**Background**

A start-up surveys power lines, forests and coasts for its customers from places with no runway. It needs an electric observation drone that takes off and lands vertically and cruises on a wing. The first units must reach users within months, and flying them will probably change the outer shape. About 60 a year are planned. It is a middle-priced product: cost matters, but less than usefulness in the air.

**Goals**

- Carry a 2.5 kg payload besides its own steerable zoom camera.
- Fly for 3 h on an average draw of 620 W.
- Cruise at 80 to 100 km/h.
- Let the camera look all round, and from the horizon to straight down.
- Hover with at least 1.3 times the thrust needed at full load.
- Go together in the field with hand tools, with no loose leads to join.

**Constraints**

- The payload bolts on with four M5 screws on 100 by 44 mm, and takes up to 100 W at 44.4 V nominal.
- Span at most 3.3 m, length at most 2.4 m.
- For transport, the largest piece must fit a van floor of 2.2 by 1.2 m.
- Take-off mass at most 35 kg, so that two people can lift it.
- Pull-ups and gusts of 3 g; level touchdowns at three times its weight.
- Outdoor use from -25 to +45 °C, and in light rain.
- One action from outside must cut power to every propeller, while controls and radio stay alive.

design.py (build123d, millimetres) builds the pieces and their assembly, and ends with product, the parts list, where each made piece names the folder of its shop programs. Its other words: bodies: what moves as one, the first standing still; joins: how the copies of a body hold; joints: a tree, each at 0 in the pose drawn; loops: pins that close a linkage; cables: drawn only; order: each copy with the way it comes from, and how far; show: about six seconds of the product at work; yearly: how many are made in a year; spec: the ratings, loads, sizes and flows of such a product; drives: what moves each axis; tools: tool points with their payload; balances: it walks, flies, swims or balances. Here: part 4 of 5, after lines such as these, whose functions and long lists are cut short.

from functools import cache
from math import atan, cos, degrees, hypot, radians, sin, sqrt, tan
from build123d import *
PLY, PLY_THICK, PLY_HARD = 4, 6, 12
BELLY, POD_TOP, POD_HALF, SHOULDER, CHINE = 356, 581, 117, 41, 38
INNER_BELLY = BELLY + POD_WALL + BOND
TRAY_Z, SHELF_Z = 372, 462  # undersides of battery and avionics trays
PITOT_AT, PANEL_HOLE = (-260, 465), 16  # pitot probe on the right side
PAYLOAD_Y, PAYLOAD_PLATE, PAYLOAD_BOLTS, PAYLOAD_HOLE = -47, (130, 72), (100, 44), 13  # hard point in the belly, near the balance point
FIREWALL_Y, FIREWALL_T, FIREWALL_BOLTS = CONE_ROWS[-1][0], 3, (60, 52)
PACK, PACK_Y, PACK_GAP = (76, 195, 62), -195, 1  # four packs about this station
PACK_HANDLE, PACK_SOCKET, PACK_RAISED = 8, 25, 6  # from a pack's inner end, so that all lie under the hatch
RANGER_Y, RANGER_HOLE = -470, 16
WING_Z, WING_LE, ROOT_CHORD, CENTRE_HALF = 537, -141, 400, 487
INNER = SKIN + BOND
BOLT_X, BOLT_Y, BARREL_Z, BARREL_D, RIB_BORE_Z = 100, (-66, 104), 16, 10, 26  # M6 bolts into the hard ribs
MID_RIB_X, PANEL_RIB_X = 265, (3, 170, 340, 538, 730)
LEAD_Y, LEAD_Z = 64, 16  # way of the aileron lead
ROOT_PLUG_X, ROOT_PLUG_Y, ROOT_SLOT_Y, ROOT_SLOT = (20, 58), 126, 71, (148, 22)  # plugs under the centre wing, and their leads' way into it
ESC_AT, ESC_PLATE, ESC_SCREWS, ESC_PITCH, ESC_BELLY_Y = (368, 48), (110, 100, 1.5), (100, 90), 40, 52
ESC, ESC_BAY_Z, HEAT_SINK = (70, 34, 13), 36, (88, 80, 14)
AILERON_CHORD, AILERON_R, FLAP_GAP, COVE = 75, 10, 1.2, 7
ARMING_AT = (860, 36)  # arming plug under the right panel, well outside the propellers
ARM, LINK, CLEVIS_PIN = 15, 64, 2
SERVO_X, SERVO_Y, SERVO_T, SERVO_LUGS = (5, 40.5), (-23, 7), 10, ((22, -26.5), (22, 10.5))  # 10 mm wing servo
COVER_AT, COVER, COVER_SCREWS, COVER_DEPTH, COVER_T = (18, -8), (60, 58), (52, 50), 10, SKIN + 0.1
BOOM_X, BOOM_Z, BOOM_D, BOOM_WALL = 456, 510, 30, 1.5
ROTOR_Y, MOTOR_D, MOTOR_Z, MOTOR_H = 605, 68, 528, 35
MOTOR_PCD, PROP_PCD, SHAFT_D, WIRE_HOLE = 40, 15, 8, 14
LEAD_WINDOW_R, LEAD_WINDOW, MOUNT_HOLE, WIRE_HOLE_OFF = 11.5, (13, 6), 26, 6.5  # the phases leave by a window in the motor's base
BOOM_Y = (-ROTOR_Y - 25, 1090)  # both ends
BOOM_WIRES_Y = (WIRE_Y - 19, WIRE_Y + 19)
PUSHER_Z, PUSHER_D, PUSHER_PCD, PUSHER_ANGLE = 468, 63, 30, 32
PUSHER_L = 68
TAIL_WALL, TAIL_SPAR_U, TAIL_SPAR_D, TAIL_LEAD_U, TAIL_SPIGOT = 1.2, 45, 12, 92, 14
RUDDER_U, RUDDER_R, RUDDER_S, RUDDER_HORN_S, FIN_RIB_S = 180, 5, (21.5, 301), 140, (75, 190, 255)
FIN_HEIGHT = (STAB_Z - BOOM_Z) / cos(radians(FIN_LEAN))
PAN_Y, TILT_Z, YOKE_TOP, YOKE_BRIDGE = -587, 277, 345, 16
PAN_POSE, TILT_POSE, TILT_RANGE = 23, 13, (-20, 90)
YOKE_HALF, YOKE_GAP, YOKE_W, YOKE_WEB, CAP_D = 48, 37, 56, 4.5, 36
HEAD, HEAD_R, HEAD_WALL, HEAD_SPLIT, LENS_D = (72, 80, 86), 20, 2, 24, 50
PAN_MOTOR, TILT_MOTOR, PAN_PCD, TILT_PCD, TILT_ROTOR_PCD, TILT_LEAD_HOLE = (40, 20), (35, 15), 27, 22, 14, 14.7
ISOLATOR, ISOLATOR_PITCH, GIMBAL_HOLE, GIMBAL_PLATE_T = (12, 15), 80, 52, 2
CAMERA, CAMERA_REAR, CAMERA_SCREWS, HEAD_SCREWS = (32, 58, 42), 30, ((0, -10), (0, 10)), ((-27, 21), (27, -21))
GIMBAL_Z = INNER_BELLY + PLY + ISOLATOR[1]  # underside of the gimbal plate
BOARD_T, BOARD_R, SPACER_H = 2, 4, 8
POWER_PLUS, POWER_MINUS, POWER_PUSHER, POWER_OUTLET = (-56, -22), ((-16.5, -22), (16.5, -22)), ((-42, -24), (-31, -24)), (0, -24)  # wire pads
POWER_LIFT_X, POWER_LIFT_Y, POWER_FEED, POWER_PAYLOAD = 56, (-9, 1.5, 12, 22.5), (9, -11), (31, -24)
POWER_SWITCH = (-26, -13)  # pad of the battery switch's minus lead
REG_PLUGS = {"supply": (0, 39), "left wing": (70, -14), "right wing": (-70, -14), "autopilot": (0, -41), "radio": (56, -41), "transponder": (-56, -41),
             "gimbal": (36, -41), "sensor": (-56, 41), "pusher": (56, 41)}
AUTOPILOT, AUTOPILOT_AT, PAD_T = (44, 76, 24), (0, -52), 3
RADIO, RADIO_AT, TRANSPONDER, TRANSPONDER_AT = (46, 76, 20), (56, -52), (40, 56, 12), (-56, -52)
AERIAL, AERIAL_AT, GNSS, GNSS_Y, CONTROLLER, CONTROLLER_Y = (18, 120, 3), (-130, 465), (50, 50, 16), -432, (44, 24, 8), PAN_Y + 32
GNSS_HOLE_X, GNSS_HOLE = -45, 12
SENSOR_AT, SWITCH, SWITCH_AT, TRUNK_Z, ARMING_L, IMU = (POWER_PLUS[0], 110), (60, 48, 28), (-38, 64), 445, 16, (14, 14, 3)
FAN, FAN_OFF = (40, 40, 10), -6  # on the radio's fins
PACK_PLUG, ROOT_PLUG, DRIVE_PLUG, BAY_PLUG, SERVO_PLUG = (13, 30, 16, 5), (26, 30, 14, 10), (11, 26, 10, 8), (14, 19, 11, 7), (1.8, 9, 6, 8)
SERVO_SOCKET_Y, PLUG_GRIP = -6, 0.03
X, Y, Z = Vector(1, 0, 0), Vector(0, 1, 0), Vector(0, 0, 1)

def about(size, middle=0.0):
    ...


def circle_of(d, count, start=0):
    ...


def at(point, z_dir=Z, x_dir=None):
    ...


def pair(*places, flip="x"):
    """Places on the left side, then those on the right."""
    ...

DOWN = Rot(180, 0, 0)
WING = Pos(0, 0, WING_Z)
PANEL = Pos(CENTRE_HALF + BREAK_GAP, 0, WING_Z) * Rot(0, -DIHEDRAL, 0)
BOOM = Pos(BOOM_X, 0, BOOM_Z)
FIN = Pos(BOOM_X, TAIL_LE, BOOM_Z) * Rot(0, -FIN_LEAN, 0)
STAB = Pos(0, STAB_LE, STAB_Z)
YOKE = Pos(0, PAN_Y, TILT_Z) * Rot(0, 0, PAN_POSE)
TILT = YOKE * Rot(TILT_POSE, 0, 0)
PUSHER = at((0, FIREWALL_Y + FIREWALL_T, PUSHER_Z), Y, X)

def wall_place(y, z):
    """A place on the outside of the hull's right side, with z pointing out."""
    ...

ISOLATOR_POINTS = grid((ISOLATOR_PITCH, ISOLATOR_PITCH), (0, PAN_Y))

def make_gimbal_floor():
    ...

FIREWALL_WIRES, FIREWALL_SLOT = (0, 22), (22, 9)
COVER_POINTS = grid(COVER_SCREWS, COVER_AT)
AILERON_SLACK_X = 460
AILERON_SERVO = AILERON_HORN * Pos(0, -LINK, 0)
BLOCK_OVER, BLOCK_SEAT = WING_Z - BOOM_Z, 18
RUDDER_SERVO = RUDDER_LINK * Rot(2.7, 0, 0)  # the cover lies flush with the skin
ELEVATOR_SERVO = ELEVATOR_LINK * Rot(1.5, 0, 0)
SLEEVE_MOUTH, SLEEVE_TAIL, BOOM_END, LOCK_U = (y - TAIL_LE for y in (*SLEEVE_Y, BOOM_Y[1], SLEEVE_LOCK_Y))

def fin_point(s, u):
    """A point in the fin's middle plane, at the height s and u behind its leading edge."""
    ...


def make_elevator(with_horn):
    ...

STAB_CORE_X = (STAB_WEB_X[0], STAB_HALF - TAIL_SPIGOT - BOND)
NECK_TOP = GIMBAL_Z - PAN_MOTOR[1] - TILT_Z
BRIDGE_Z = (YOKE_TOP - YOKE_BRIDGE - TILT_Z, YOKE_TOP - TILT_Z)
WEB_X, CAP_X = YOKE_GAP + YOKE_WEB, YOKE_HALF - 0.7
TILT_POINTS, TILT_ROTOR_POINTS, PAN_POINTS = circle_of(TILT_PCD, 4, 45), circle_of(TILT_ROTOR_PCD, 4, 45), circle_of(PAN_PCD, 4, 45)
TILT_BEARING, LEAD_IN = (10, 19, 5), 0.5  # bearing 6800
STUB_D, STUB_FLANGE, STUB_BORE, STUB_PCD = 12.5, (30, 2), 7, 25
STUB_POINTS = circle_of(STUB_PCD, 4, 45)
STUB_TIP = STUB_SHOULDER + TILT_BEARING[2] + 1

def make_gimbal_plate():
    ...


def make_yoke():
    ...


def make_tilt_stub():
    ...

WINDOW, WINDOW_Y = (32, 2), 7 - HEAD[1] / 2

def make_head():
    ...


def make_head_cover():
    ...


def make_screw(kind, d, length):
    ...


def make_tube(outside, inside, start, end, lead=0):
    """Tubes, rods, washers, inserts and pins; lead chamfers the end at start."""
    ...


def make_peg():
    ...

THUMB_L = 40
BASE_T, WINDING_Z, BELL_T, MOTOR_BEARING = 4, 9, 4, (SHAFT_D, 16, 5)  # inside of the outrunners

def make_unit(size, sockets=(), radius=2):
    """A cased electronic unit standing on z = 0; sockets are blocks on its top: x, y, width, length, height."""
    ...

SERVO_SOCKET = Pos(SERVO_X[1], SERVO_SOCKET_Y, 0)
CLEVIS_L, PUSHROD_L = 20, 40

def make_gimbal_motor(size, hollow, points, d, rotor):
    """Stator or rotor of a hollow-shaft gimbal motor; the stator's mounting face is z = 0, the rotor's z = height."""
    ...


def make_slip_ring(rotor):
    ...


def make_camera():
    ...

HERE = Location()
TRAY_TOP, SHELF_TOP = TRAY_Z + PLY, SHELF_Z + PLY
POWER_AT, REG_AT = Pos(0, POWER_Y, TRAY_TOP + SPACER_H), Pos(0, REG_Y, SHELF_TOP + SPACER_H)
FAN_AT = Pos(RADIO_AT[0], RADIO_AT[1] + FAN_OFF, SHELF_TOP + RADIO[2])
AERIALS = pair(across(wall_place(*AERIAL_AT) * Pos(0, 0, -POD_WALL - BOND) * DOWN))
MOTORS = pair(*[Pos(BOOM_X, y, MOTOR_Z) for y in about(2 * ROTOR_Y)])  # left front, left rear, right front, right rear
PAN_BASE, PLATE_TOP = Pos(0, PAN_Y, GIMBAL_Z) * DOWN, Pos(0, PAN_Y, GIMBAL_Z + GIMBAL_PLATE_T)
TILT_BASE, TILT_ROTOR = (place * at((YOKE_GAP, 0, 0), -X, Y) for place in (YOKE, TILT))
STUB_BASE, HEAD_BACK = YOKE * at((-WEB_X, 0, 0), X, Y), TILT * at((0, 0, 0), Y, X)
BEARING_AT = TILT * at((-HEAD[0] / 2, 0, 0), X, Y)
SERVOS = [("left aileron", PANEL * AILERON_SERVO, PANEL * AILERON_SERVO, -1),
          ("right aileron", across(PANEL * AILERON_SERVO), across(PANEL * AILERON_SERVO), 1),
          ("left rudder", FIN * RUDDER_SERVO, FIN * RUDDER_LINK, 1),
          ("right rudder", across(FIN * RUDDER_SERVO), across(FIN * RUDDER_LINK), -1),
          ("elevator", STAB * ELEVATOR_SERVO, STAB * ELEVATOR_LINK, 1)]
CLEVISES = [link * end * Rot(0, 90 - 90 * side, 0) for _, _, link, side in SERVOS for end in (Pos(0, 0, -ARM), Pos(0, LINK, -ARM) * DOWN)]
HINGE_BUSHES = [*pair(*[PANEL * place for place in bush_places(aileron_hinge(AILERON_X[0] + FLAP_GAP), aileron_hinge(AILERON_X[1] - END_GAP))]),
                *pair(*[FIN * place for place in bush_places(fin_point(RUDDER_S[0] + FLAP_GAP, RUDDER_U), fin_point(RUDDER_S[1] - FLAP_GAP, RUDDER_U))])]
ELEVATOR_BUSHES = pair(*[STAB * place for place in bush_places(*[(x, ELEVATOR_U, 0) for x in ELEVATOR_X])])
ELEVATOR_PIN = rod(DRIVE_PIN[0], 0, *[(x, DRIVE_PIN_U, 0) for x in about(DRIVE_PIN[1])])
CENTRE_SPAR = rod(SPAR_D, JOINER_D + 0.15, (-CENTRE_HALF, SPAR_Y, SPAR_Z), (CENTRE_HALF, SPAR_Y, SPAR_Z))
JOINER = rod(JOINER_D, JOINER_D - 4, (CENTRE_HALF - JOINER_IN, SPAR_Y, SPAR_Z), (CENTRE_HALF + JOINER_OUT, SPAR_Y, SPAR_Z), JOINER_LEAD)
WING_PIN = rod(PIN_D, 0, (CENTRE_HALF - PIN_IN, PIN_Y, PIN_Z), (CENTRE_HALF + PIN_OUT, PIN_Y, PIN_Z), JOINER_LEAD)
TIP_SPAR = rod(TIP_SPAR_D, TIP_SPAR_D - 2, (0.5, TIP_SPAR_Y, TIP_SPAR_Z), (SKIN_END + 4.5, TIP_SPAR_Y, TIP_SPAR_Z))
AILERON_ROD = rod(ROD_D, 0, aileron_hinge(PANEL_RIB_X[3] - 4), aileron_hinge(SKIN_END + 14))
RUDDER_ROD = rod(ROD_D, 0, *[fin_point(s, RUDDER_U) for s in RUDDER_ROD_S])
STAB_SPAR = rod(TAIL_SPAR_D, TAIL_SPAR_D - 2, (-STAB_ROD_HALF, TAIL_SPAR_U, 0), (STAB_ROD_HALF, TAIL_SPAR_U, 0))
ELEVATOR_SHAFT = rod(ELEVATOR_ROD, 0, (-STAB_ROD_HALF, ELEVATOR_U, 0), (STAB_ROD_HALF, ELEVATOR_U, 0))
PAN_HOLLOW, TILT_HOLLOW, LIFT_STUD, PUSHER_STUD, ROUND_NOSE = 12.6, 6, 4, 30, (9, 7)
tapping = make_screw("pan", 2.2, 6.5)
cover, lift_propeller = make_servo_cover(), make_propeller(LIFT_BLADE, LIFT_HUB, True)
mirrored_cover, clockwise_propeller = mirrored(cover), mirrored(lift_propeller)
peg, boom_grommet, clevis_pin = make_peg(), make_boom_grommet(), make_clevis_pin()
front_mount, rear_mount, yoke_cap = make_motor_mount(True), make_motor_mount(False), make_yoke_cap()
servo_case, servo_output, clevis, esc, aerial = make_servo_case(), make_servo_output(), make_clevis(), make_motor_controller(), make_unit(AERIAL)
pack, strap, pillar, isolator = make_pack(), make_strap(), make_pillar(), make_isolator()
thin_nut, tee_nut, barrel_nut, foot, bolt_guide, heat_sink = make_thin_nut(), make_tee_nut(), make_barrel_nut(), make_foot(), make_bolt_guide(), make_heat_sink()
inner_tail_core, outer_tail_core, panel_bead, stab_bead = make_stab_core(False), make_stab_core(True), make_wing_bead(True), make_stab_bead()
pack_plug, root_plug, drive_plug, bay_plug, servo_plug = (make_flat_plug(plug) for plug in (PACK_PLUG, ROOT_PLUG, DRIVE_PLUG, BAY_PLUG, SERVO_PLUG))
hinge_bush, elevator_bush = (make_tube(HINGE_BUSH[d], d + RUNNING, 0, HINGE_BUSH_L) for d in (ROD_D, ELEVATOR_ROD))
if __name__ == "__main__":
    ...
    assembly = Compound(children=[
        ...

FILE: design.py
        *[place * stab_bead for place in pair(STAB, flip="z")],  # Stabiliser bead
        *[place * inner_tail_core for place in pair(STAB, flip="z")],  # Stabiliser inner core
        *[place * outer_tail_core for place in pair(STAB, flip="z")],  # Stabiliser outer core
        STAB * make_elevator(False),  # Left elevator-1
        STAB * make_elevator(True),  # Right elevator-1
        STAB * ELEVATOR_SHAFT[1] * ELEVATOR_SHAFT[0],  # Elevator rod-1
        STAB * ELEVATOR_PIN[1] * ELEVATOR_PIN[0],  # Elevator pin-1
        *[place * elevator_bush for place in ELEVATOR_BUSHES],  # Elevator bush
        *[place * hinge_bush for place in HINGE_BUSHES],  # Hinge bush
        # Servos and linkages
        *[place * cover for _, place, _, side in SERVOS if side > 0],  # Servo cover
        *[place * mirrored_cover for _, place, _, side in SERVOS if side < 0],  # Mirrored servo cover
        *[place * Rot(0, 90 - 90 * side, 0) * servo_case for _, place, _, side in SERVOS],  # Servo
        *[place * Rot(0, 90 - 90 * side, 0) * SERVO_SOCKET * servo_plug for _, place, _, side in SERVOS],  # Servo plug
        *[link * Rot(0, 0, 90 - 90 * side) * servo_output for _, _, link, side in SERVOS],  # Servo arm
        *[place * Pos(side * x, y, 1) * tapping for _, place, _, side in SERVOS for x, y in SERVO_LUGS],  # Servo screw
        *[place * Pos(side * x, y, -COVER_DEPTH) * DOWN * tapping for _, place, _, side in SERVOS for x, y in COVER_POINTS],  # Cover screw
        *[place * clevis for place in CLEVISES],  # Clevis
        *[place * clevis_pin for place in CLEVISES],  # Clevis pin
        *[place * at((0, CLEVIS_L, 0), Y, X) * thin_nut for place in CLEVISES],  # Clevis nut
        *[link * at((0, (LINK + PUSHROD_L) / 2, -ARM), Y) * make_tube(3, 0, -PUSHROD_L, 0) for _, _, link, _ in SERVOS],  # Pushrod
        # Gimbal
        Pos(0, PAN_Y, INNER_BELLY) * make_gimbal_floor(),  # Gimbal floor-1
        *[Pos(x, y, INNER_BELLY + PLY) * isolator for x, y in ISOLATOR_POINTS],  # Isolator
        *[Pos(x, y, BELLY) * DOWN * make_screw("button", 3, 10) for x, y in ISOLATOR_POINTS],  # Isolator screw
        Pos(0, PAN_Y, GIMBAL_Z) * make_gimbal_plate(),  # Gimbal plate-1
        *[Pos(x, y, GIMBAL_Z + GIMBAL_PLATE_T) * make_screw("button", 3, 6) for x, y in ISOLATOR_POINTS],  # Gimbal screw
        Pos(0, CONTROLLER_Y, GIMBAL_Z + GIMBAL_PLATE_T) * make_unit(CONTROLLER),  # Gimbal controller-1
        PAN_BASE * make_gimbal_motor(PAN_MOTOR, PAN_HOLLOW, PAN_POINTS, 2.5, False),  # Pan stator-1
        PAN_BASE * Rot(0, 0, -PAN_POSE) * make_gimbal_motor(PAN_MOTOR, PAN_HOLLOW, PAN_POINTS, 2.5, True),  # Pan rotor-1
        *[PLATE_TOP * Pos(x, y, 0) * make_screw("pan", 2.5, 6) for x, y in PAN_POINTS],  # Pan motor screw
        PLATE_TOP * make_slip_ring(False),  # Slip ring stator-1
        PLATE_TOP * make_slip_ring(True),  # Slip ring rotor-1
        YOKE * make_yoke(),  # Yoke-1
        *[YOKE * Pos(x, y, NECK_TOP - 3) * DOWN * make_screw("pan", 2.5, 6) for x, y in PAN_POINTS],  # Yoke screw
        *[YOKE * place * yoke_cap for place in pair(at((CAP_X, 0, 0), X))],  # Yoke cap
        TILT_BASE * make_gimbal_motor(TILT_MOTOR, TILT_HOLLOW, TILT_POINTS, 2, False),  # Tilt stator-1
        TILT_ROTOR * make_gimbal_motor(TILT_MOTOR, TILT_HOLLOW, TILT_ROTOR_POINTS, 2, True),  # Tilt rotor-1
        *[TILT_BASE * Pos(x, y, -YOKE_WEB) * DOWN * make_screw("pan", 2, 8) for x, y in TILT_POINTS],  # Tilt stator screw
        *[TILT_ROTOR * Pos(x, y, TILT_MOTOR[1] + 2.5) * make_screw("pan", 2, 6) for x, y in TILT_ROTOR_POINTS],  # Tilt rotor screw
        STUB_BASE * make_tilt_stub(),  # Tilt stub-1
        STUB_BASE * make_tube(STUB_BORE - 0.1, STUB_BORE - 1, -STUB_FLANGE[1], STUB_TIP),  # Cable bush-1
        *[STUB_BASE * Pos(x, y, -STUB_FLANGE[1]) * DOWN * tapping for x, y in STUB_POINTS],  # Stub screw
        BEARING_AT * make_tube(12.9, TILT_BEARING[0], 0, TILT_BEARING[2]),  # Tilt bearing inner ring-1
        BEARING_AT * make_tube(TILT_BEARING[1], 13.2, 0, TILT_BEARING[2]),  # Tilt bearing outer ring-1
        TILT * make_head(),  # Head-1
        TILT * make_head_cover(),  # Head cover-1
        *[HEAD_BACK * Pos(x, -z, HEAD_SPLIT + 1.5) * tapping for x, z in HEAD_SCREWS],  # Head screw
        HEAD_BACK * Pos(0, 0, WINDOW_Y) * make_tube(WINDOW[0], 0, 0, WINDOW[1]),  # Window-1
        TILT * make_camera(),  # Camera-1
        *[HEAD_BACK * Pos(x, -z, CAMERA_REAR + 1.5) * make_screw("pan", 2, 6) for x, z in CAMERA_SCREWS],  # Camera screw
        TILT * Pos(0, 0, CAMERA[2] / 2) * make_unit(IMU, radius=1),  # Inertial sensor-1
    ])


# ---------------------------------------------------------------- cables
RED, BLACK, GREY = "red rubber", "black rubber", "dark grey rubber"
TRUNK, MAIN, FEED, PHASE, SERVO_LEAD = 9.5, 6, 4.2, 3.2, 4  # silicone wire of 4, 8 and 12 AWG, PTFE wire of 12 AWG; three to five cores in a jacket
# Like plugs have like poles on both sides of the aircraft, so the right harness is no mirror image of the left one.
PACK_POLES = (-7, 7)  # plus and minus, along x on a front pack; the rear packs lie turned round
ROOT_POLES = (-10.5, -3.5, 3.5, 10.5)  # plus, throttle, minus and servos, along x
ESC_POLES = (-9, 0, 9)  # plus, throttle and minus, or the phases, along y on the left; the right controllers lie turned round


def cable(d, finish, *corners, place=HERE, side=1, bodies=("airframe", "airframe")):
    """A cable along straight runs, bent to 3.3 diameters at each corner; side -1 lays it on the right."""
    points = [(place * Pos(p)).position for p in corners]
    points = [Vector(side * p.X, p.Y, p.Z) for p in points]
    ways = [(b - a).normalized() for a, b in zip(points, points[1:])]
    through = [(points[0], ways[0])]
    for point, before, after in zip(points[1:], ways, ways[1:]):
        cut = max(3.3 * d * tan(radians(before.get_angle(after)) / 2), d)
        through += [(point - before * cut, before), (point + after * cut, after)]
    through.append((points[-1], ways[-1]))
    return {"d": d, "finish": finish, "through": [[bodies[k == len(through) - 1], [round(v, 2) for v in point], [round(v, 4) for v in way]] for k, (point, way) in enumerate(through)]}


def on(board, pad, height=None):
    """A pad of a board, or the point over it at a height."""
    point = (board * Pos(*pad, BOARD_T)).position
    return Vector(point.X, point.Y, height or point.Z)


def bight(start, along, aside):
    """Corners of the slack that lets a servo come out of its bay on its lead."""
    return [start, start + aside * 38, start + aside * 38 + along * 30, start + along * 30]


def supply_cables():
    top, (front, rear) = TRAY_TOP + PACK[2] + PACK_RAISED + PACK_PLUG[0], about(PACK_GAP + 2 * PACK_SOCKET, PACK_Y)
    arch, lane = top + 21, SHELF_Z - 9
    (right, left), (inlet, outlet) = about(SWITCH[0], SWITCH_AT[0]), about(SWITCH[1], SWITCH_AT[1])
    cables = []
    for side, terminal, low in ((1, left - 16, 445), (-1, left - 36, 430)):
        link, free = ((PACK[0] + PACK_GAP) / 2 + side * pole for pole in PACK_POLES)  # the link joins the front pack's plus to the rear pack's minus
        over = arch + (MAIN + 1) * (side < 0)  # on the right the minus lead crosses the link
        cables += [cable(MAIN, RED, (link, front, top), (link, front, arch), (link, rear, arch), (link, rear, top), side=side),
                   cable(MAIN, BLACK, (free, front, top), (free, front, over), (58, rear - 12, over), (58, -138, arch), (58, -105, lane), (58, 10, lane), (58, 34, low),
                         (POWER_MINUS[1][0], 110, low), on(POWER_AT, POWER_MINUS[1], low), on(POWER_AT, POWER_MINUS[1]), side=side),
                   cable(MAIN, RED, *((side * free, y, z) for y, z in ((rear, top), (rear, arch), (-138, arch), (-105, lane), (-85, lane))), (terminal, 20, lane), (terminal, inlet, lane))]
        for k, y in enumerate(POWER_LIFT_Y):  # a fold of slack lets the wing be plugged in while it is held over the pod
            x, plug, z = ROOT_PLUG_X[k // 2] + side * ROOT_POLES[k % 2 * 2], WING_Z - ROOT_PLUG[2] / 2, 466 - 8 * k
            cables.append(cable(FEED, (RED, BLACK)[k % 2], on(POWER_AT, (POWER_LIFT_X, y)), on(POWER_AT, (POWER_LIFT_X, y), z), (x, 240, z), (x, 240, 498), (x, 190, 498), (x, 190, plug),
                                (x, ROOT_PLUG_Y + ROOT_PLUG[0], plug), side=side))
    feed, minus = on(POWER_AT, POWER_FEED, 450), on(POWER_AT, POWER_SWITCH, TRUNK_Z)
    loop, root = ROOT_POLES[1] - ROOT_PLUG_X[1], WING_Z - ROOT_PLUG[2] / 2  # the arming loop enters the right outer plug
    cables += [cable(TRUNK, RED, (SENSOR_AT[0], outlet, TRUNK_Z), on(POWER_AT, POWER_PLUS, TRUNK_Z), on(POWER_AT, POWER_PLUS)),
               cable(1.6, GREY, (right, 64, 448), (-94, 64, 448), (-94, 64, 509), (loop, 140, 509), (loop, 200, 509), (loop, 200, root), (loop, ROOT_PLUG_Y + ROOT_PLUG[0], root)),
               cable(1.6, BLACK, (minus.X, outlet, TRUNK_Z), minus, on(POWER_AT, POWER_SWITCH)),
               cable(FEED, RED, (left, inlet + 8, feed.Z), (feed.X, inlet + 8, feed.Z), feed, on(POWER_AT, POWER_FEED)),
               cable(3, GREY, (0, PAYLOAD_Y + PAYLOAD_HOLE / 2 - 0.1, BELLY + 10.5), (0, 36, BELLY + 10.5), (0, 36, 406), on(POWER_AT, POWER_PAYLOAD, 406), on(POWER_AT, POWER_PAYLOAD))]
    end, y0, z0, fold = ESC[0] / 2 + DRIVE_PLUG[0], ESC_BELLY_Y + ESC_PITCH / 2, INNER_BELLY + ESC[2] / 2, 34
    for pad, colour, y, z in zip(POWER_PUSHER, (RED, BLACK), (y0 + ESC_POLES[0], y0 + ESC_POLES[2]), (401, 409)):
        cables.append(cable(FEED, colour, on(POWER_AT, pad), on(POWER_AT, pad, z), (15 - end, fold, z), (-end - 15, fold, z), (-end - 15, y, z), (-end - 15, y, z0), (-end, y, z0)))
    for k, pole in zip((-1, 0, 1), ESC_POLES):
        y, z, slot = y0 + pole, 421 + 7 * k, PUSHER_Z - FIREWALL_WIRES[1]
        cables.append(cable(FEED, BLACK, (end, y, z0), (end + 15, y, z0), (end + 15, y, z), (end + 15, fold, z), (end - 15, fold, z), (end - 15, 210, z), (5.5 * k, 285, slot),
                            (5.5 * k, FIREWALL_Y + FIREWALL_T + WINDING_Z, slot)))
    return cables


def avionics_cables():
    plug = {name: on(REG_AT, pad) for name, pad in REG_PLUGS.items()}
    over = {name: on(REG_AT, pad, 502) for name, pad in REG_PLUGS.items()}
    end, y0, z0 = -ESC[0] / 2 - DRIVE_PLUG[0], ESC_BELLY_Y + ESC_PITCH / 2, INNER_BELLY + ESC[2] / 2
    pilot, plate = SHELF_TOP + PAD_T + 12, GIMBAL_Z + GIMBAL_PLATE_T
    nose, aerial = AUTOPILOT_AT[1] - AUTOPILOT[1] / 2, (AERIALS[0] * Pos(0, 0, AERIAL[2])).position
    pitot, fan = (wall_place(*PITOT_AT) * Pos(PANEL_HOLE / 2 - 0.1, 0, -10)).position, (FAN_AT * Pos(12, FAN[1] / 2, 7)).position
    cables = [cable(4, RED, on(POWER_AT, POWER_OUTLET), on(POWER_AT, POWER_OUTLET, 502), over["supply"], plug["supply"]),
              cable(1.6, GREY, (SENSOR_AT[0] - 8, SENSOR_AT[1] + 6, SHELF_Z - 6), (SENSOR_AT[0] - 8, 138, SHELF_Z - 6), (SENSOR_AT[0] - 8, 138, 502), over["sensor"], plug["sensor"]),
              cable(1.6, GREY, plug["pusher"], over["pusher"], (26, 138, 502), (26, 138, 419), (end - 8, 40, 419), (end - 8, y0, 419), (end - 8, y0, z0), (end, y0, z0)),
              cable(4, GREY, plug["autopilot"], over["autopilot"] + Z * 8, (0, AUTOPILOT_AT[1] + 29, 510), (0, AUTOPILOT_AT[1] + 29, SHELF_TOP + PAD_T + AUTOPILOT[2])),
              cable(4, GREY, plug["gimbal"], over["gimbal"] + Z * 6, (36, -100, 508), (BOLT_X, -150, 508), (BOLT_X, -440, 508), (12, -520, 440), (12, CONTROLLER_Y, 420), (12, CONTROLLER_Y, plate + CONTROLLER[2])),
              cable(3, GREY, (-10, nose, pilot), (-10, nose - 25, pilot), (-BOLT_X, -165, 505), (-BOLT_X, GNSS_Y, 505),
                    (GNSS_HOLE_X, GNSS_Y, 505), (GNSS_HOLE_X, GNSS_Y, WING_Z + 11), (-GNSS[0] / 2, GNSS_Y, WING_Z + 11)),
              cable(2.5, GREY, (0, nose, pilot), (0, nose - 32, pilot), (-BOLT_X, -172, 490), (-BOLT_X, -432, 490), (0, RANGER_Y, 430), (0, RANGER_Y, INNER_BELLY + 30)),
              cable(2.5, GREY, (-18, nose, pilot), (-18, nose - 18, pilot), (pitot.X, -158, 497), (pitot.X, -210, 497), pitot + Y * 10, pitot),
              cable(1.6, RED, fan, fan + Y * 8, fan + Y * 8 - Z * 7)]
    for side, name, size, (x, y) in ((1, "radio", RADIO, RADIO_AT), (-1, "transponder", TRANSPONDER, TRANSPONDER_AT)):
        top, front = y + size[1] / 2 - 4, y - size[1] / 2
        cables += [cable(4, GREY, plug[name], over[name], (x, top, 502), (x, top, SHELF_TOP + size[2])),
                   cable(2.5, BLACK, (abs(x) + 10, front, SHELF_TOP + 6), (abs(x) + 10, aerial.Y, SHELF_TOP + 6), (aerial.X, aerial.Y, SHELF_TOP + 6), side=side)]
        for x, pin in zip(ROOT_PLUG_X, (-6, 6)):
            start, x, z = plug["left wing"] + Y * pin, x + side * ROOT_POLES[3], WING_Z - ROOT_PLUG[2] / 2
            cables.append(cable(3, GREY, start, (start.X, start.Y, 509), (x, 140, 509), (x, 200, 509), (x, 200, z), (x, ROOT_PLUG_Y + ROOT_PLUG[0], z), side=side))
    return cables


def wing_cables(side):
    """From the root sockets to the controllers, the boom's socket and the aileron's servo; each plug has a turn of slack."""
    under, floor, z, low, high = -ROOT_PLUG[2] / 2, INNER + SERVO_LEAD / 2, 10, INNER + ESC[2] / 2, ESC_BAY_Z - 0.1
    plug, socket, loop = ESC_AT[0] - ESC[0] / 2 - DRIVE_PLUG[0], INNER + ESC[2] + BAY_PLUG[2] / 2, (MID_RIB_X + 10.5, MID_RIB_X + 39)
    front, rear = ([y + side * pole for pole in ESC_POLES] for y in about(ESC_PITCH, ESC_AT[1]))

    def turn(y):
        return [(MID_RIB_X - 25, y - 4.5, 8.6), (loop[1], y - 4.5, low), (loop[1], y - 3, high), (loop[0], y - 1.5, high), (loop[0], y, low)]

    def feed(lanes):
        return [(d, colour, [*turn(y), (plug, y, low)]) for (d, colour), y in zip(((FEED, RED), (1.6, GREY), (FEED, BLACK)), lanes)]

    leads = [*feed(front), (SERVO_LEAD, GREY, [*turn(ESC_AT[1]), (plug - 4, ESC_AT[1], low), (plug + 18, ESC_AT[1], socket), (ESC_AT[0] - BAY_PLUG[0], ESC_AT[1], socket)]),
             *feed(rear), (SERVO_LEAD, GREY, [(MID_RIB_X - 25, 88, z), (BOOM_X - 22, 88, z), (BOOM_X, LEAD_Y, LEAD_Z), (CENTRE_HALF - 13.7, LEAD_Y, LEAD_Z)])]
    exits, cables = [x + side * pole for x in ROOT_PLUG_X for pole in ROOT_POLES], []
    for x, (d, colour, onward) in zip(exits, leads):
        y = 5 * sorted(exits).index(x) - 4.5
        way = [(BOLT_X + 25, y, z)]
        if side < 0 and d == SERVO_LEAD:  # on the right the servos' leads pass under the controllers'
            way = [(BOLT_X - 10, y, z), (BOLT_X + 25, y, floor), (MID_RIB_X - 45, min(onward[0][1], 83), floor)]
        cables.append(cable(d, colour, (x, ROOT_PLUG_Y - ROOT_PLUG[0], under), (x, ROOT_SLOT_Y + 13, under), (x, ROOT_SLOT_Y - 19, z), (x, y, z), *way, *onward, place=WING, side=side))
    root, case = (PANEL.inverse() * WING * Pos(CENTRE_HALF + 14.3, LEAD_Y, LEAD_Z)).position, (AILERON_SERVO * Pos(-SERVO_X[1] - SERVO_PLUG[0], SERVO_SOCKET_Y, 0)).position
    if side < 0:  # the arming loop, which shares the aileron's lead as far as the panel plug, goes on over the servo to the tip
        x, y = ARMING_AT
        cables.append(cable(1.6, GREY, root - Y * 4, (180, root.Y - 4, 16), (330, y, 22), (x, y, 22), (x, y, ARMING_L), place=PANEL, side=side))
    return [*cables, cable(SERVO_LEAD, GREY, root, *bight(Vector(AILERON_SLACK_X, LEAD_Y, AILERON_R), X, Y), case, place=PANEL, side=side)]


def boom_cables(side):
    """The phases run unbroken from the controller's plug, over an arch of slack and down the boom, into the motor."""
    plug, level, arch, motor = ESC_AT[0] + ESC[0] / 2 + DRIVE_PLUG[0] - BOOM_X, BLOCK_OVER + INNER + ESC[2] / 2, BLOCK_OVER + ESC_BAY_Z - 3, MOTOR_Z - BOOM_Z
    cables = []
    for way, hole, middle in zip((-1, 1), BOOM_WIRES_Y, about(ESC_PITCH, ESC_AT[1])):
        for k, pole in zip((-1, 0, 1), ESC_POLES):
            y, x, z, window = hole + 3.3 * k, 3.4 * k * way, 4 * k * way, way * (ROTOR_Y + LEAD_WINDOW_R - 0.3 - 0.5 * abs(k))
            cables.append(cable(PHASE, BLACK, (plug, middle + pole, level), (plug + 11, middle + pole, level), (plug + 11, middle + pole, arch), (-9.5, hole + 6.3 * k, arch), (-9.5, hole + 6.3 * k, 43),
                                (2.2, y, 19), (2.2, y, z), (8, y + way * 35, z), (8, way * (ROTOR_Y - 17), z), (x, way * (ROTOR_Y + 1), z), (x, window, motor), (x, window, motor + WINDING_Z), place=BOOM, side=side))
    hole, level = BOOM_WIRES_Y[1], BLOCK_OVER + INNER + ESC[2] + BAY_PLUG[2] / 2
    return [*cables, cable(SERVO_LEAD, GREY, (ESC_AT[0] + BAY_PLUG[0] - BOOM_X, ESC_AT[1], level), (-34, ESC_AT[1], level + 6), (-19, hole, level + 2), (-2.4, hole, 19), (-2.4, hole, -7.5),
                           (-6.5, 75, -7.5), (-6.5, ROTOR_Y + 50, -7.5), (0, ROTOR_Y + 200, 0), (0, BOOM_Y[1] - 16, 0), place=BOOM, side=side)]


def tail_cables():
    def up(s, u, out=0):
        return fin_point(s, u) + X * out

    socket, hole, plug = BOOM_END + 12.3, BOOM_END + 38, SERVO_X[1] + SERVO_PLUG[0]
    rudder = [(RUDDER_SERVO * Pos(plug + x, SERVO_SOCKET_Y, 0)).position for x in (34, 0)]
    stab = FIN.inverse() * STAB
    elevator = [*((stab * Pos(p)).position for p in bight(Vector(STAB_CORE_X[0] + 55, TAIL_LEAD_U, 0), -X, Y)), (stab * ELEVATOR_SERVO * Pos(plug, SERVO_SOCKET_Y, 0)).position]
    return [*(cable(SERVO_LEAD, GREY, up(0, socket, -2.2), up(0, hole, -2.2), up(30, hole, -2.2), up(30, hole + 34), up(62, hole + 34), *rudder, place=FIN, side=side) for side in (1, -1)),
            cable(SERVO_LEAD, GREY, up(0, socket, 2.2), up(0, hole, 2.2), up(32, hole, 2.2), up(60, 72), up(FIN_RIB_S[-1] + 10, 72), up(FIN_HEIGHT - 28, TAIL_LEAD_U), up(FIN_HEIGHT, TAIL_LEAD_U), *elevator, place=FIN)]


def gimbal_cables():
    plate, ring, way = GIMBAL_Z + GIMBAL_PLATE_T, NECK_TOP - 3, sum(BRIDGE_Z) / 2 - 3
    lane, camera = YOKE_HALF - 2.8, -CAMERA[0] / 2
    sensor = Vector(-IMU[0] / 2, 1, CAMERA[2] / 2 + 2).rotate(Axis.X, TILT_POSE)
    return [cable(2, BLACK, (CONTROLLER[0] / 2, CONTROLLER_Y, plate + 4), (34, CONTROLLER_Y, plate + 4), (34, PAN_Y, plate + 10), (34, PAN_Y, GIMBAL_Z - 4), (PAN_MOTOR[0] / 2, PAN_Y, GIMBAL_Z - 4)),
            cable(3, GREY, (-8, CONTROLLER_Y, plate + CONTROLLER[2]), (-8, CONTROLLER_Y, plate + 22), (0, PAN_Y, plate + 22), (0, PAN_Y, plate + 1.5)),
            *(cable(1, colour, (1.8, y, ring), (1.8, y, way), (lane - 0.7, y, way), (lane - 0.7, y, 5), (YOKE_GAP, y, 5), place=YOKE, bodies=("yoke", "yoke"))
              for y, colour in ((-2.4, BLACK), (-0.8, BLACK), (0.8, BLACK), (2.4, GREY))),
            cable(1.4, GREY, (-2, -1, ring), (-2, -1, way), (-lane, -1, way), (-lane, -1, 0), (camera, -1, 0), place=YOKE, bodies=("yoke", "head")),
            cable(1.2, GREY, (-2, 1, ring), (-2, 1, way), (-lane, 1, way), (-lane, 1, 0), (camera - 5, 1, 0), sensor - X * (5 - camera - IMU[0] / 2), sensor, place=YOKE, bodies=("yoke", "head"))]


# ---------------------------------------------------------------- product
AIRFRAME_GREY, LEG_GREY, MATT_BLACK, BLACK_ANODISED, CARBON = "#8a8c8e paint", "#38383a paint", "#222223 paint", "#222223 anodised aluminium", "#202022 plastic"
ROTORS = ("left front rotor", "left rear rotor", "right front rotor", "right rear rotor")
LIFT_MOTOR = "brushless outrunner motor 6218, 190 rpm/V, 44.4 V 2800 W"
PUSH_MOTOR = "brushless outrunner motor 6368, 190 rpm/V, 44.4 V 3000 W"
WING_SERVO = "digital wing servo 10 mm, steel gears 250:1, magnetic position sensor, socket in the case, 8 V 1.1 N m"
PAN_DRIVE = "brushless gimbal motor 3510 with hollow shaft, bearings and magnetic encoder, 12 V 12 W"
TILT_DRIVE = "brushless gimbal motor 2806 with hollow shaft, bearings and magnetic encoder, 12 V 7 W"
SLIP_RING = "capsule slip ring 12.4 mm, 18 circuits 2 A"


def made(names, material, finish):
    return {name: {"folder": name.lower().replace(" ", "_"), "material": material, "finish": finish} for name in names.split(", ")}


def standard(names, size, finish="stainless steel"):
    return {name: {"bought": size, "finish": finish} for name in names.split(", ")}


def locked(names, size, finish="stainless steel"):
    """A screw with a nylon patch: liquid thread lock would crack the skins."""
    return standard(names, f"{size} with nylon locking patch", finish)


def bought(what, grams, finish, material, **more):
    return {"bought": what, "grams": grams, "finish": finish, "material": material, **more}


def carbon(shape, what):
    return bought(f"carbon fibre {what}", round(shape.volume * 0.00155, 1), CARBON, "carbon fibre")


def foam(names, grams):
    return {name: bought("rigid XPS foam board, 30 kg/m3, cut by hot wire along templates", grams, "#a9c7e0 foam", "rigid polystyrene foam") for name in names.split(", ")}


def filler(names, grams):
    return {name: bought("epoxy resin thickened with glass bubbles, 0.7 g/cm3", grams, "white plastic", "epoxy resin") for name in names.split(", ")}


def thread(d, start, end, male=False):
    return {"male": male, "d": d, "pitch": {2: 0.4, 2.5: 0.45, 3: 0.5, 4: 0.7, 5: 0.8, 6: 1, 8: 1.25, 12: 1}[d], "from": list(start), "to": list(end)}


def tapped(d, points, start, end):
    return [thread(d, (x, y, start), (x, y, end)) for x, y in points]


def copies(name, first, last=None):
    """Copies 1 to first, or first to last."""
    return [f"{name}-{k}" for k in (range(first, last + 1) if last else range(1, first + 1))]


def share(name, each, k):
    """The copies that belong to the k-th unit, counted from 0."""
    return copies(name, each * k + 1, each * (k + 1))


def xyz(vector):
    return [round(v, 5) for v in Vector(vector)]


def put(what, way, travel):
    return {"put": [what] if isinstance(what, str) else what, "from": xyz(way), "travel": travel}


def group(name, first, *steps):
    return {"group": name, "steps": [{"put": [first] if isinstance(first, str) else first}, *steps]}


def join(kind, piece, *others):
    return [[other, piece, kind] for other in others]


def hinge(name, parent, moves, point, axis, limits=None):
    return {"name": name, "type": "hinge", "on": parent, "moves": moves, "at": xyz(point), "axis": xyz(axis), **({"range": list(limits)} if limits else {})}


SIDES = ((0, "Left", 1), (1, "Right", -1))
CORE_GRAMS = {"inner": 26, "controller": 25, "end": 6, "root": 34, "second": 29, "third": 27, "servo": 18, "tip": 14}
CENTRE_CORES, PANEL_CORES = ({side: [f"{side} {bay} core-1" for bay in names] for _, side, _ in SIDES} for names in (list(CORE_GRAMS)[:3], list(CORE_GRAMS)[3:]))
PANEL_RIBS = ("Root rib", "Second rib", "Third rib", "Hinge rib", "Short rib")
COVERS = ("Mirrored servo cover-1", "Servo cover-1", "Servo cover-2", "Mirrored servo cover-2", "Servo cover-3")
SURFACES = (["Left aileron-1"], ["Right aileron-1"], ["Left rudder-1"], ["Right rudder-1"], ["Left elevator-1", "Right elevator-1", "Elevator pin-1"])
BUSHES = [*(share("Hinge bush", 2, k) for k in range(4)), copies("Elevator bush", 4)]
THROWS = (20, 20, 25, 25, 25)
GIMBAL_X, GIMBAL_Y, GIMBAL_UP = Plane(TILT).x_dir, Plane(TILT).y_dir, Plane(TILT).z_dir

PROPELLERS = ("Clockwise propeller-1", "Anticlockwise propeller-1", "Anticlockwise propeller-2", "Clockwise propeller-2")

PIECES = {
    **made("Hull, Hatch, Centre upper skin, Centre lower skin, Left upper skin, Left lower skin, Right upper skin, Right lower skin, "
           "Stabiliser upper skin, Stabiliser lower skin", "ASA", AIRFRAME_GREY),
    **made("Front hatch former, Rear hatch former, Nose bulkhead, Leg bulkhead, Wing bulkhead, Deck, Battery tray, Battery stop, Avionics tray, Leg plate, Payload plate, Gimbal floor, Lock stop, "
           "Hard rib, Plain rib, End rib, Root rib, Second rib, Third rib, Hinge rib, Short rib, Aileron spar, Stabiliser rib, Stabiliser web", "plywood", "birch"),
    **made("Tail cone, Air scoop, Wing fillet, Leg saddle, Left tip rib, Right tip rib, Left aileron, Right aileron, Left fin, Right fin, Left rudder, Right rudder, "
           "Left elevator, Right elevator, Stabiliser centre, Servo cover, Mirrored servo cover", "PA12", AIRFRAME_GREY),
    **made("Leg pad, Boom block, Yoke, Yoke cap, Head, Head cover", "PA12", MATT_BLACK),
    **made("Lock block, Nose former, Nose bar, Bolt guide, Latch block, Battery keeper, Boom bush, Controller frame, Servo frame", "PA12", "dark grey plastic"),
    **made("Front mount, Rear mount, Firewall, Latch plate, Gimbal plate, Tilt stub, Controller plate", "aluminium 6061-T6", BLACK_ANODISED),
    **made("Boom", "aluminium 7075-T6", BLACK_ANODISED), **made("Leg bow", "aluminium 7075-T6", LEG_GREY), **made("Foot", "PA12", LEG_GREY),
    **made("Tip plate", "phenolic laminate", MATT_BLACK),
    **made("Power board, Regulator board", "FR4", "green plastic"),
    **locked("Leg bolt", "ISO7380 M5x20"), **locked("Payload screw", "ISO7380 M5x10"), **locked("Wing bolt", "ISO4762 M6x30"), **locked("Boom bolt", "ISO4762 M6x70"), **standard("Wing washer, Boom washer", "ISO7089 M6"),
    **locked("Motor screw, Pusher screw, Firewall screw", "ISO4762 M4x10"), **locked("Motor bolt", "ISO7380 M4x40", "blackened steel"), **locked("Tail screw", "ISO7380 M4x10"),
    **locked("Propeller screw", "ISO7380 M3x12"), **locked("Isolator screw", "ISO7380 M3x10"), **locked("Gimbal screw", "ISO7380 M3x6"), **locked("Tip screw", "ISO7380 M3x6", "blackened steel"),
    **locked("Latch screw", "ISO10642 M4x10", "blackened steel"), **locked("Board screw", "ISO7045 M3x6"), **locked("Pan motor screw, Yoke screw", "ISO7045 M2.5x6"),
    **locked("Tilt stator screw", "ISO7045 M2x8"), **locked("Tilt rotor screw, Camera screw", "ISO7045 M2x6"),
    **standard("Plate screw, Servo screw, Cover screw, Stub screw, Head screw", "TAPPING 2.2x6.5"),
    **standard("Lock insert, Firewall insert, Latch insert, Bush insert", "INSERT M4x6", "brass"), **standard("Tip insert", "INSERT M3x4", "brass"),
    **standard("Propeller washer", "ISO7089 M8"), **standard("Propeller nut", "ISO7040 M8"), **standard("Pushrod", "ROD M3x40"),
    **standard("Clevis nut", "ISO4035 M3"),
    **standard("Tilt bearing inner ring, Tilt bearing outer ring", "BEARING 6800"),
    **{name: carbon(make_peg(), "rod 5, one end chamfered") for name in ("Hatch peg", "Nose peg", "Wing peg")},
    **foam("Middle core", 32), **foam("Stabiliser inner core", 9), **foam("Stabiliser outer core", 10),
    **{name: piece for bay, grams in CORE_GRAMS.items() for name, piece in foam(f"Left {bay} core, Right {bay} core", grams).items()},
    **filler("Centre bead", 28), **filler("Left bead, Right bead", 23), **filler("Stabiliser bead", 5),
    "Centre spar": carbon(CENTRE_SPAR[0], "tube 34 x 30, roll-wrapped at 0 and 45 degrees"), "Joiner": carbon(JOINER[0], "tube 30 x 26, one end chamfered"), "Panel spar": carbon(TIP_SPAR[0], "tube 20 x 18"),
    "Stabiliser spar": carbon(STAB_SPAR[0], "tube 12 x 10"), "Incidence pin": carbon(WING_PIN[0], "rod 8, one end chamfered"), "Elevator rod": carbon(ELEVATOR_SHAFT[0], "rod 5"),
    "Aileron rod": carbon(AILERON_ROD[0], "rod 3"), "Rudder rod": carbon(RUDDER_ROD[0], "rod 3"), "Elevator pin": carbon(ELEVATOR_PIN[0], "rod 4"),
    "Hinge bush": bought("PTFE-lined plain bush 3 x 4.5 x 5", 0.3, "bronze", "bronze"), "Elevator bush": bought("PTFE-lined plain bush 5 x 7 x 5", 0.7, "bronze", "bronze"),
    "Hatch seal": bought("self-adhesive EPDM foam strip 8 x 3", 4, "black foam", "foam"), "Keeper pad": bought("self-adhesive EPDM foam strip 10 x 8", 1.5, "black foam", "foam"),
    "Thumb screw": bought("knurled thumb screw M4x40 with nylon locking patch", 10, "blackened steel", "stainless steel", threads=[thread(4, (0, 0, 0), (0, 0, -THUMB_L), True)]),
    **{name: bought("tee nut M5", 2, "zinc steel", "steel", threads=[thread(5, (0, 0, 1), (0, 0, -5.5))]) for name in ("Tee nut", "Payload nut")},
    "Barrel nut": bought("barrel nut M6, 10 x 12", 5, "stainless steel", "stainless steel", threads=[thread(6, (0, 0, -5), (0, 0, 5))]),
    "Board pillar": bought("hexagon pillar M3 x 8 with stud", 1.6, "brass", "brass", threads=[thread(3, (0, 0, SPACER_H), (0, 0, 1.5))]),
    "Block sleeve": bought("spacer sleeve 8 x 6.2 x 45", 7, "stainless steel", "stainless steel"), "Saddle sleeve": bought("spacer sleeve 6 x 4.2 x 28", 3, "stainless steel", "stainless steel"),
    "Boom grommet": bought("edge grommet strip for a 1.5 wall, 44 long", 0.2, "black rubber", "rubber EPDM"),
    "Firewall grommet": bought("oval cable grommet 22 x 9", 0.4, "black rubber", "rubber EPDM"),
    "Cable bush": bought("nylon cable bush 7 x 6", 0.2, "white plastic", "PA6"),
    "Clevis": bought("aluminium clevis M3, 20 long", 0.9, "aluminium", "aluminium", threads=[thread(3, (0, CLEVIS_L, 0), (0, 10, 0)), thread(2, (1.2, 0, 0), (2.8, 0, 0))]),
    "Clevis pin": bought("screw-in clevis pin 2 x 6 with nylon locking patch", 0.15, "stainless steel", "stainless steel", threads=[thread(2, (1.2, 0, 0), (3, 0, 0), True)]),
    "Isolator": bought("rubber bobbin isolator 12 x 15, M3 female", 4, "black rubber", "silicone",
                       threads=[thread(3, (0, 0, 0), (0, 0, 5.5)), thread(3, (0, 0, ISOLATOR[1]), (0, 0, ISOLATOR[1] - 5.5))]),
    "Battery": bought("lithium polymer battery 6S 22.2 V 25 Ah with protection, thermistor, socket and carrying loop", 2050, "#2b3a55 plastic", "lithium polymer"),
    "Battery strap": bought("hook-and-loop battery strap 25 mm", 12, "black fabric", "fabric", flexible=True),
    "Battery plug": bought("keyed anti-spark battery plug, 2 poles 110 A, 220 A for 30 s", 22, "black plastic", "PA6"),
    "Battery switch": bought("solid-state battery switch with soft start and short-circuit trip, 70 V 350 A", 170, BLACK_ANODISED, "aluminium"),
    "Arming socket": bought("screw-locking panel socket M12, 4 pins 4 A", 12, "nickel", "brass", threads=[thread(12, (0, 0, -2), (0, 0, 8))]),
    "Arming plug": bought("screw-locking shorting plug M12, 4 pins 4 A (key of the main switch)", 10, "red plastic", "PA6", threads=[thread(12, (0, 0, 0), (0, 0, 8), True)]),
    "Payload socket": bought("keyed right-angle panel socket, sealed, 2 pins 5 A", 6, "black plastic", "PBT"),
    "Current sensor": bought("Hall current sensor 400 A, 5 V", 18, "black plastic", "PBT"),
    "Motor controller": bought("brushless motor controller (ESC) 44.4 V 80 A, with a metal base and two sockets", 78, BLACK_ANODISED, "aluminium"),
    "Supply plug": bought("keyed plug, 2 poles 90 A and 2 signal pins", 8, "yellow plastic", "PA6"), "Phase plug": bought("keyed plug, 3 poles 90 A, with removable contacts", 9, "yellow plastic", "PA6"),
    "Heat sink": bought("extruded aluminium heat sink 88 x 80 x 14", 75, BLACK_ANODISED, "aluminium"),
    "Fan": bought("fan 40 x 40 x 10, 12 V 1 W", 14, "black plastic", "PBT"),
    "Pitot probe": bought("pitot-static probe on a mast, with airspeed sensor, 5 V 0.3 W", 32, "aluminium", "aluminium"),
    "Damping pad": bought("self-adhesive damping foam 3 mm", 2, "dark grey foam", "foam"),
    "Autopilot": bought("autopilot with three inertial sensors and two barometers, 5 V 3 W", 75, "#d8661a plastic", "ABS"),
    "Radio": bought("COFDM video and data radio, 12 V 10 W", 110, "aluminium", "aluminium"),
    "Transponder": bought("ADS-B transponder radio module, 12 V 2 W", 45, "dark grey plastic", "ABS"),
    "Aerial": bought("self-adhesive dipole antenna", 8, "black plastic", "ABS"),
    "Satellite receiver": bought("GNSS receiver with antenna and compass, 5 V 0.6 W", 48, "black plastic", "ABS"),
    "Rangefinder": bought("laser rangefinder 100 m, 5 V 0.7 W", 20, "black plastic", "ABS"),
    "Wing plug": bought("keyed plug, 2 poles 70 A, 140 A for 30 s, and 8 signal pins 5 A", 14, "black plastic", "PA6"),
    "Wing socket": bought("keyed socket, 2 poles 70 A, 140 A for 30 s, and 8 signal pins 5 A", 14, "black plastic", "PA6"),
    "Boom plug": bought("keyed plug, 6 pins 5 A", 3, "black plastic", "PBT"), "Boom socket": bought("keyed socket, 6 pins 5 A", 3, "black plastic", "PBT"),
    "Servo plug": bought("keyed plug, 3 pins 3 A", 0.5, "black plastic", "PBT"),
    "Panel plug": bought("keyed wing-joint plug, 6 pins 5 A", 6, "black plastic", "PBT"), "Panel socket": bought("keyed wing-joint socket, 6 pins 5 A", 6, "black plastic", "PBT"),
    "Tail plug": bought("keyed round plug, 6 pins 5 A", 5, "black plastic", "PBT"), "Tail socket": bought("keyed round socket, 6 pins 5 A", 5, "black plastic", "PBT"),
    "Lift stator": bought(LIFT_MOTOR, 205, BLACK_ANODISED, "aluminium", threads=tapped(4, circle_of(MOTOR_PCD, 4), 0, 8.5)),
    "Lift rotor": bought(LIFT_MOTOR, 120, BLACK_ANODISED, "aluminium", threads=tapped(3, circle_of(PROP_PCD, 2), MOTOR_H, MOTOR_H - 6)),
    "Lift bearing": bought(LIFT_MOTOR, 4, "steel", "steel"),
    "Pusher stator": bought(PUSH_MOTOR, 430, BLACK_ANODISED, "aluminium", threads=tapped(4, circle_of(PUSHER_PCD, 4, 45), 0, 8.5)),
    "Pusher rotor": bought(PUSH_MOTOR, 290, BLACK_ANODISED, "aluminium", threads=[thread(8, (0, 0, PUSHER_L + PUSHER_STUD), (0, 0, PUSHER_L + 14), True)]),
    "Pusher bearing": bought(PUSH_MOTOR, 4, "steel", "steel"),
    "Clockwise propeller": bought("carbon propeller 22 x 7.2 inch, clockwise", 52, "#9a9b9c paint", "carbon fibre"),
    "Anticlockwise propeller": bought("carbon propeller 22 x 7.2 inch, anticlockwise", 52, "#9a9b9c paint", "carbon fibre"),
    "Pusher propeller": bought("carbon pusher propeller 18 x 12 inch", 80, CARBON, "carbon fibre"),
    "Servo": bought(WING_SERVO, 27, "#3a3d42 anodised aluminium", "aluminium"), "Servo arm": bought(WING_SERVO, 3, "aluminium", "aluminium"),
    "Pan stator": bought(PAN_DRIVE, 42, BLACK_ANODISED, "aluminium", threads=tapped(2.5, PAN_POINTS, 0, 5.5)),
    "Pan rotor": bought(PAN_DRIVE, 30, BLACK_ANODISED, "aluminium", threads=tapped(2.5, PAN_POINTS, PAN_MOTOR[1], PAN_MOTOR[1] - 4.5)),
    "Tilt stator": bought(TILT_DRIVE, 24, BLACK_ANODISED, "aluminium", threads=tapped(2, TILT_POINTS, 0, 5.5)),
    "Tilt rotor": bought(TILT_DRIVE, 17, BLACK_ANODISED, "aluminium", threads=tapped(2, TILT_ROTOR_POINTS, TILT_MOTOR[1], TILT_MOTOR[1] - 4.5)),
    "Slip ring stator": bought(SLIP_RING, 6, "black plastic", "PBT"), "Slip ring rotor": bought(SLIP_RING, 2, "black plastic", "PBT"),
    "Gimbal controller": bought("two-axis brushless gimbal controller, 12 V 20 W", 14, "dark grey plastic", "ABS"),
    "Inertial sensor": bought("inertial sensor module, 5 V", 1, "black plastic", "ABS"),
    "Camera": bought("zoom block camera 10x, 12 V 4 W", 125, "#18181a plastic", "aluminium", threads=[thread(2, (x, CAMERA_REAR, z), (x, CAMERA_REAR - 5.5, z)) for x, z in CAMERA_SCREWS]),
    "Window": bought("coated glass window 32 x 2", 4, "clear", "glass"),
}

BODIES = {"airframe": ["Hull-1"],
          **{name: [f"Lift rotor-{k + 1}", PROPELLERS[k], *share("Propeller screw", 2, k)] for k, name in enumerate(ROTORS)},
          "pusher": ["Pusher rotor-1", "Pusher propeller-1", "Propeller washer-1", "Propeller nut-1"],
          "yoke": ["Yoke-1", "Pan rotor-1", "Slip ring rotor-1", "Tilt stator-1", "Tilt stub-1", "Cable bush-1", "Tilt bearing inner ring-1",
                   *copies("Yoke screw", 4), *copies("Yoke cap", 2), *copies("Tilt stator screw", 4), *copies("Stub screw", 4)],
          "head": ["Head-1", "Head cover-1", "Tilt rotor-1", "Tilt bearing outer ring-1", "Window-1", "Camera-1", "Inertial sensor-1",
                   *copies("Tilt rotor screw", 4), *copies("Head screw", 2), *copies("Camera screw", 2)]}
JOINTS = [*(hinge(name, "airframe", name, motor.position, Z * way) for name, motor, way in zip(ROTORS, MOTORS, (-1, 1, 1, -1))),
          hinge("pusher", "airframe", "pusher", PUSHER.position, -Y),
          hinge("camera pan", "airframe", "yoke", TILT.position, Z), hinge("camera tilt", "yoke", "head", TILT.position, GIMBAL_X, [end - TILT_POSE for end in TILT_RANGE])]
DRIVES = [*({"joint": name, "by": [f"Lift stator-{k + 1}", f"Lift rotor-{k + 1}"], "rated": 1.9, "peak": 3.2, "speed": 43200} for k, name in enumerate(ROTORS)),
          {"joint": "pusher", "by": ["Pusher stator-1", "Pusher rotor-1"], "rated": 2.4, "peak": 3.4, "speed": 42000},
          {"joint": "camera pan", "by": ["Pan stator-1", "Pan rotor-1"], "rated": 0.12, "peak": 0.25, "speed": 120},
          {"joint": "camera tilt", "by": ["Tilt stator-1", "Tilt rotor-1"], "rated": 0.06, "peak": 0.12, "speed": 120}]
LOOPS = []
for k, (name, _, link, _) in enumerate(SERVOS):  # arm, pushrod and horn make a parallelogram
    axis, corners = Plane(link).x_dir, [(link * Pos(0, y, z)).position for y, z in ((0, 0), (0, -ARM), (LINK, -ARM), (LINK, 0))]
    BODIES |= {f"{name} arm": [f"Servo arm-{k + 1}"], f"{name} pushrod": [f"Pushrod-{k + 1}", *share("Clevis", 2, k), *share("Clevis pin", 2, k), *share("Clevis nut", 2, k)], name: [*SURFACES[k], *BUSHES[k]]}
    JOINTS += [hinge(name, "airframe", f"{name} arm", corners[0], axis, about(2 * THROWS[k])), hinge(f"{name} clevis", f"{name} arm", f"{name} pushrod", corners[1], axis),
               hinge(f"{name} hinge", "airframe", name, corners[3], axis)]
    LOOPS.append({"between": [f"{name} pushrod", name], "at": xyz(corners[2]), "axis": xyz(axis)})
    DRIVES.append({"joint": name, "by": [f"Servo-{k + 1}", f"Servo arm-{k + 1}"], "rated": 0.5, "peak": 1.1, "speed": 400})

CENTRE_FRAME = [*copies("Hard rib", 4), *copies("Plain rib", 2), *copies("End rib", 2), "Middle core-1", *CENTRE_CORES["Left"], *CENTRE_CORES["Right"]]
BULKHEADS = ["Nose bulkhead-1", "Leg bulkhead-1", *copies("Wing bulkhead", 3)]
JOINS = [
    # Panel and tail plugs and their sockets are bonded while they are mated, so that they line up; the order puts them in one by one
    *join("glue", "Hull-1", *BULKHEADS, "Deck-1", *copies("Leg plate", 2), "Gimbal floor-1", "Controller frame-3", "Lock block-1", "Tail cone-1", "Rangefinder-1", *copies("Aerial", 2),
          "Nose bar-1", "Hatch seal-1", "Air scoop-1", "Pitot probe-1", "Payload plate-1", "Payload socket-1", *copies("Bolt guide", 4)),
    *join("glue", "Payload plate-1", "Wing bulkhead-1"), *join("press", "Payload plate-1", *copies("Payload nut", 4)),
    *join("glue", "Deck-1", *BULKHEADS, *copies("Wing fillet", 2), *copies("Wing peg", 2), *copies("Bolt guide", 4), "Hatch seal-1", "Satellite receiver-1"),
    *join("glue", "Battery tray-1", *copies("Wing bulkhead", 3), "Leg bulkhead-1", "Battery stop-1", "Battery keeper-1", *copies("Board pillar", 4)),
    *join("glue", "Avionics tray-1", *copies("Wing bulkhead", 2), *copies("Board pillar", 5, 8), "Battery switch-1", "Current sensor-1", "Damping pad-1", "Radio-1", "Transponder-1"),
    *join("glue", "Right lower skin-1", "Arming socket-1"),
    *join("glue", "Damping pad-1", "Autopilot-1"), *join("glue", "Radio-1", "Fan-1"), *join("glue", "Battery keeper-1", "Keeper pad-1"),
    *join("glue", "Hatch-1", "Nose former-1", "Front hatch former-1", "Rear hatch former-1"), *join("glue", "Nose former-1", "Nose peg-1"),
    *join("glue", "Front hatch former-1", *copies("Hatch peg", 2)), *join("glue", "Rear hatch former-1", *copies("Hatch peg", 3, 4), "Lock stop-1"),
    *join("press", "Lock block-1", "Lock insert-1"), *join("press", "Tail cone-1", *copies("Firewall insert", 4)),
    *join("press", "Leg plate-1", *copies("Tee nut", 4)), *join("press", "Leg plate-2", *copies("Tee nut", 5, 8)),
    *join("tie", "Battery tray-1", *copies("Battery strap", 3)),  # the straps close by hook and loop
    *(pairing for k in range(4) for pairing in join("tie", f"Battery-{k + 1}", *(copies("Battery strap", 2), ["Battery strap-3"])[k % 2])),
    *(pairing for k in range(3) for pairing in join("glue", f"Controller plate-{k + 1}", *share("Motor controller", 2, k)[:1 if k == 2 else 2])),
    *join("glue", "Centre lower skin-1", *CENTRE_FRAME, *copies("Controller frame", 2), *copies("Wing socket", 4), "Centre bead-1"),
    *join("glue", "Centre upper skin-1", *CENTRE_FRAME, "Centre lower skin-1", "Centre bead-1"), *join("glue", "Centre spar-1", *CENTRE_FRAME),
    *(pairing for k in range(4) for pairing in join("glue", f"Hard rib-{k + 1}", *share("Barrel nut", 2, k))),
    *([f"{plug}-{k}", f"{socket}-{k}", "press"] for plug, socket, count in (("Battery plug", "Battery", 4), ("Wing plug", "Wing socket", 4), ("Supply plug", "Motor controller", 5),
                                                                            ("Phase plug", "Motor controller", 5), ("Boom plug", "Boom socket", 2), ("Servo plug", "Servo", 5)) for k in range(1, count + 1)),
    *([f"Foot-{k + 1}", f"Leg bow-{k % 2 + 1}", "glue"] for k in range(4)),
    *([f"Latch insert-{k}", f"Latch block-{k}", "press"] for k in range(1, 5)),
    *join("glue", "Stabiliser spar-1", "Stabiliser centre-1", *copies("Stabiliser rib", 2), "Left fin-1", "Right fin-1"),
    *join("glue", "Stabiliser upper skin-1", "Stabiliser centre-1", *copies("Stabiliser rib", 2), *copies("Stabiliser web", 2), *copies("Stabiliser lower skin", 2), "Left fin-1", "Right fin-1",
          *copies("Stabiliser bead", 2), *copies("Stabiliser inner core", 2), *copies("Stabiliser outer core", 2)),
    *join("glue", "Elevator rod-1", "Stabiliser centre-1", "Left fin-1", "Right fin-1"), *join("glue", "Elevator pin-1", "Left elevator-1", "Right elevator-1"),
    *join("glue", "Gimbal plate-1", "Gimbal controller-1", "Slip ring stator-1"), *join("glue", "Yoke-1", "Slip ring rotor-1", *copies("Yoke cap", 2)),
    *join("glue", "Head-1", "Window-1"), *join("glue", "Camera-1", "Inertial sensor-1"),
    *join("glue", "Head-1", "Tilt bearing outer ring-1"), *join("press", "Tilt stub-1", "Tilt bearing inner ring-1"),
    *join("glue", "Tilt stub-1", "Cable bush-1"), *join("glue", "Firewall-1", "Firewall grommet-1"),
]
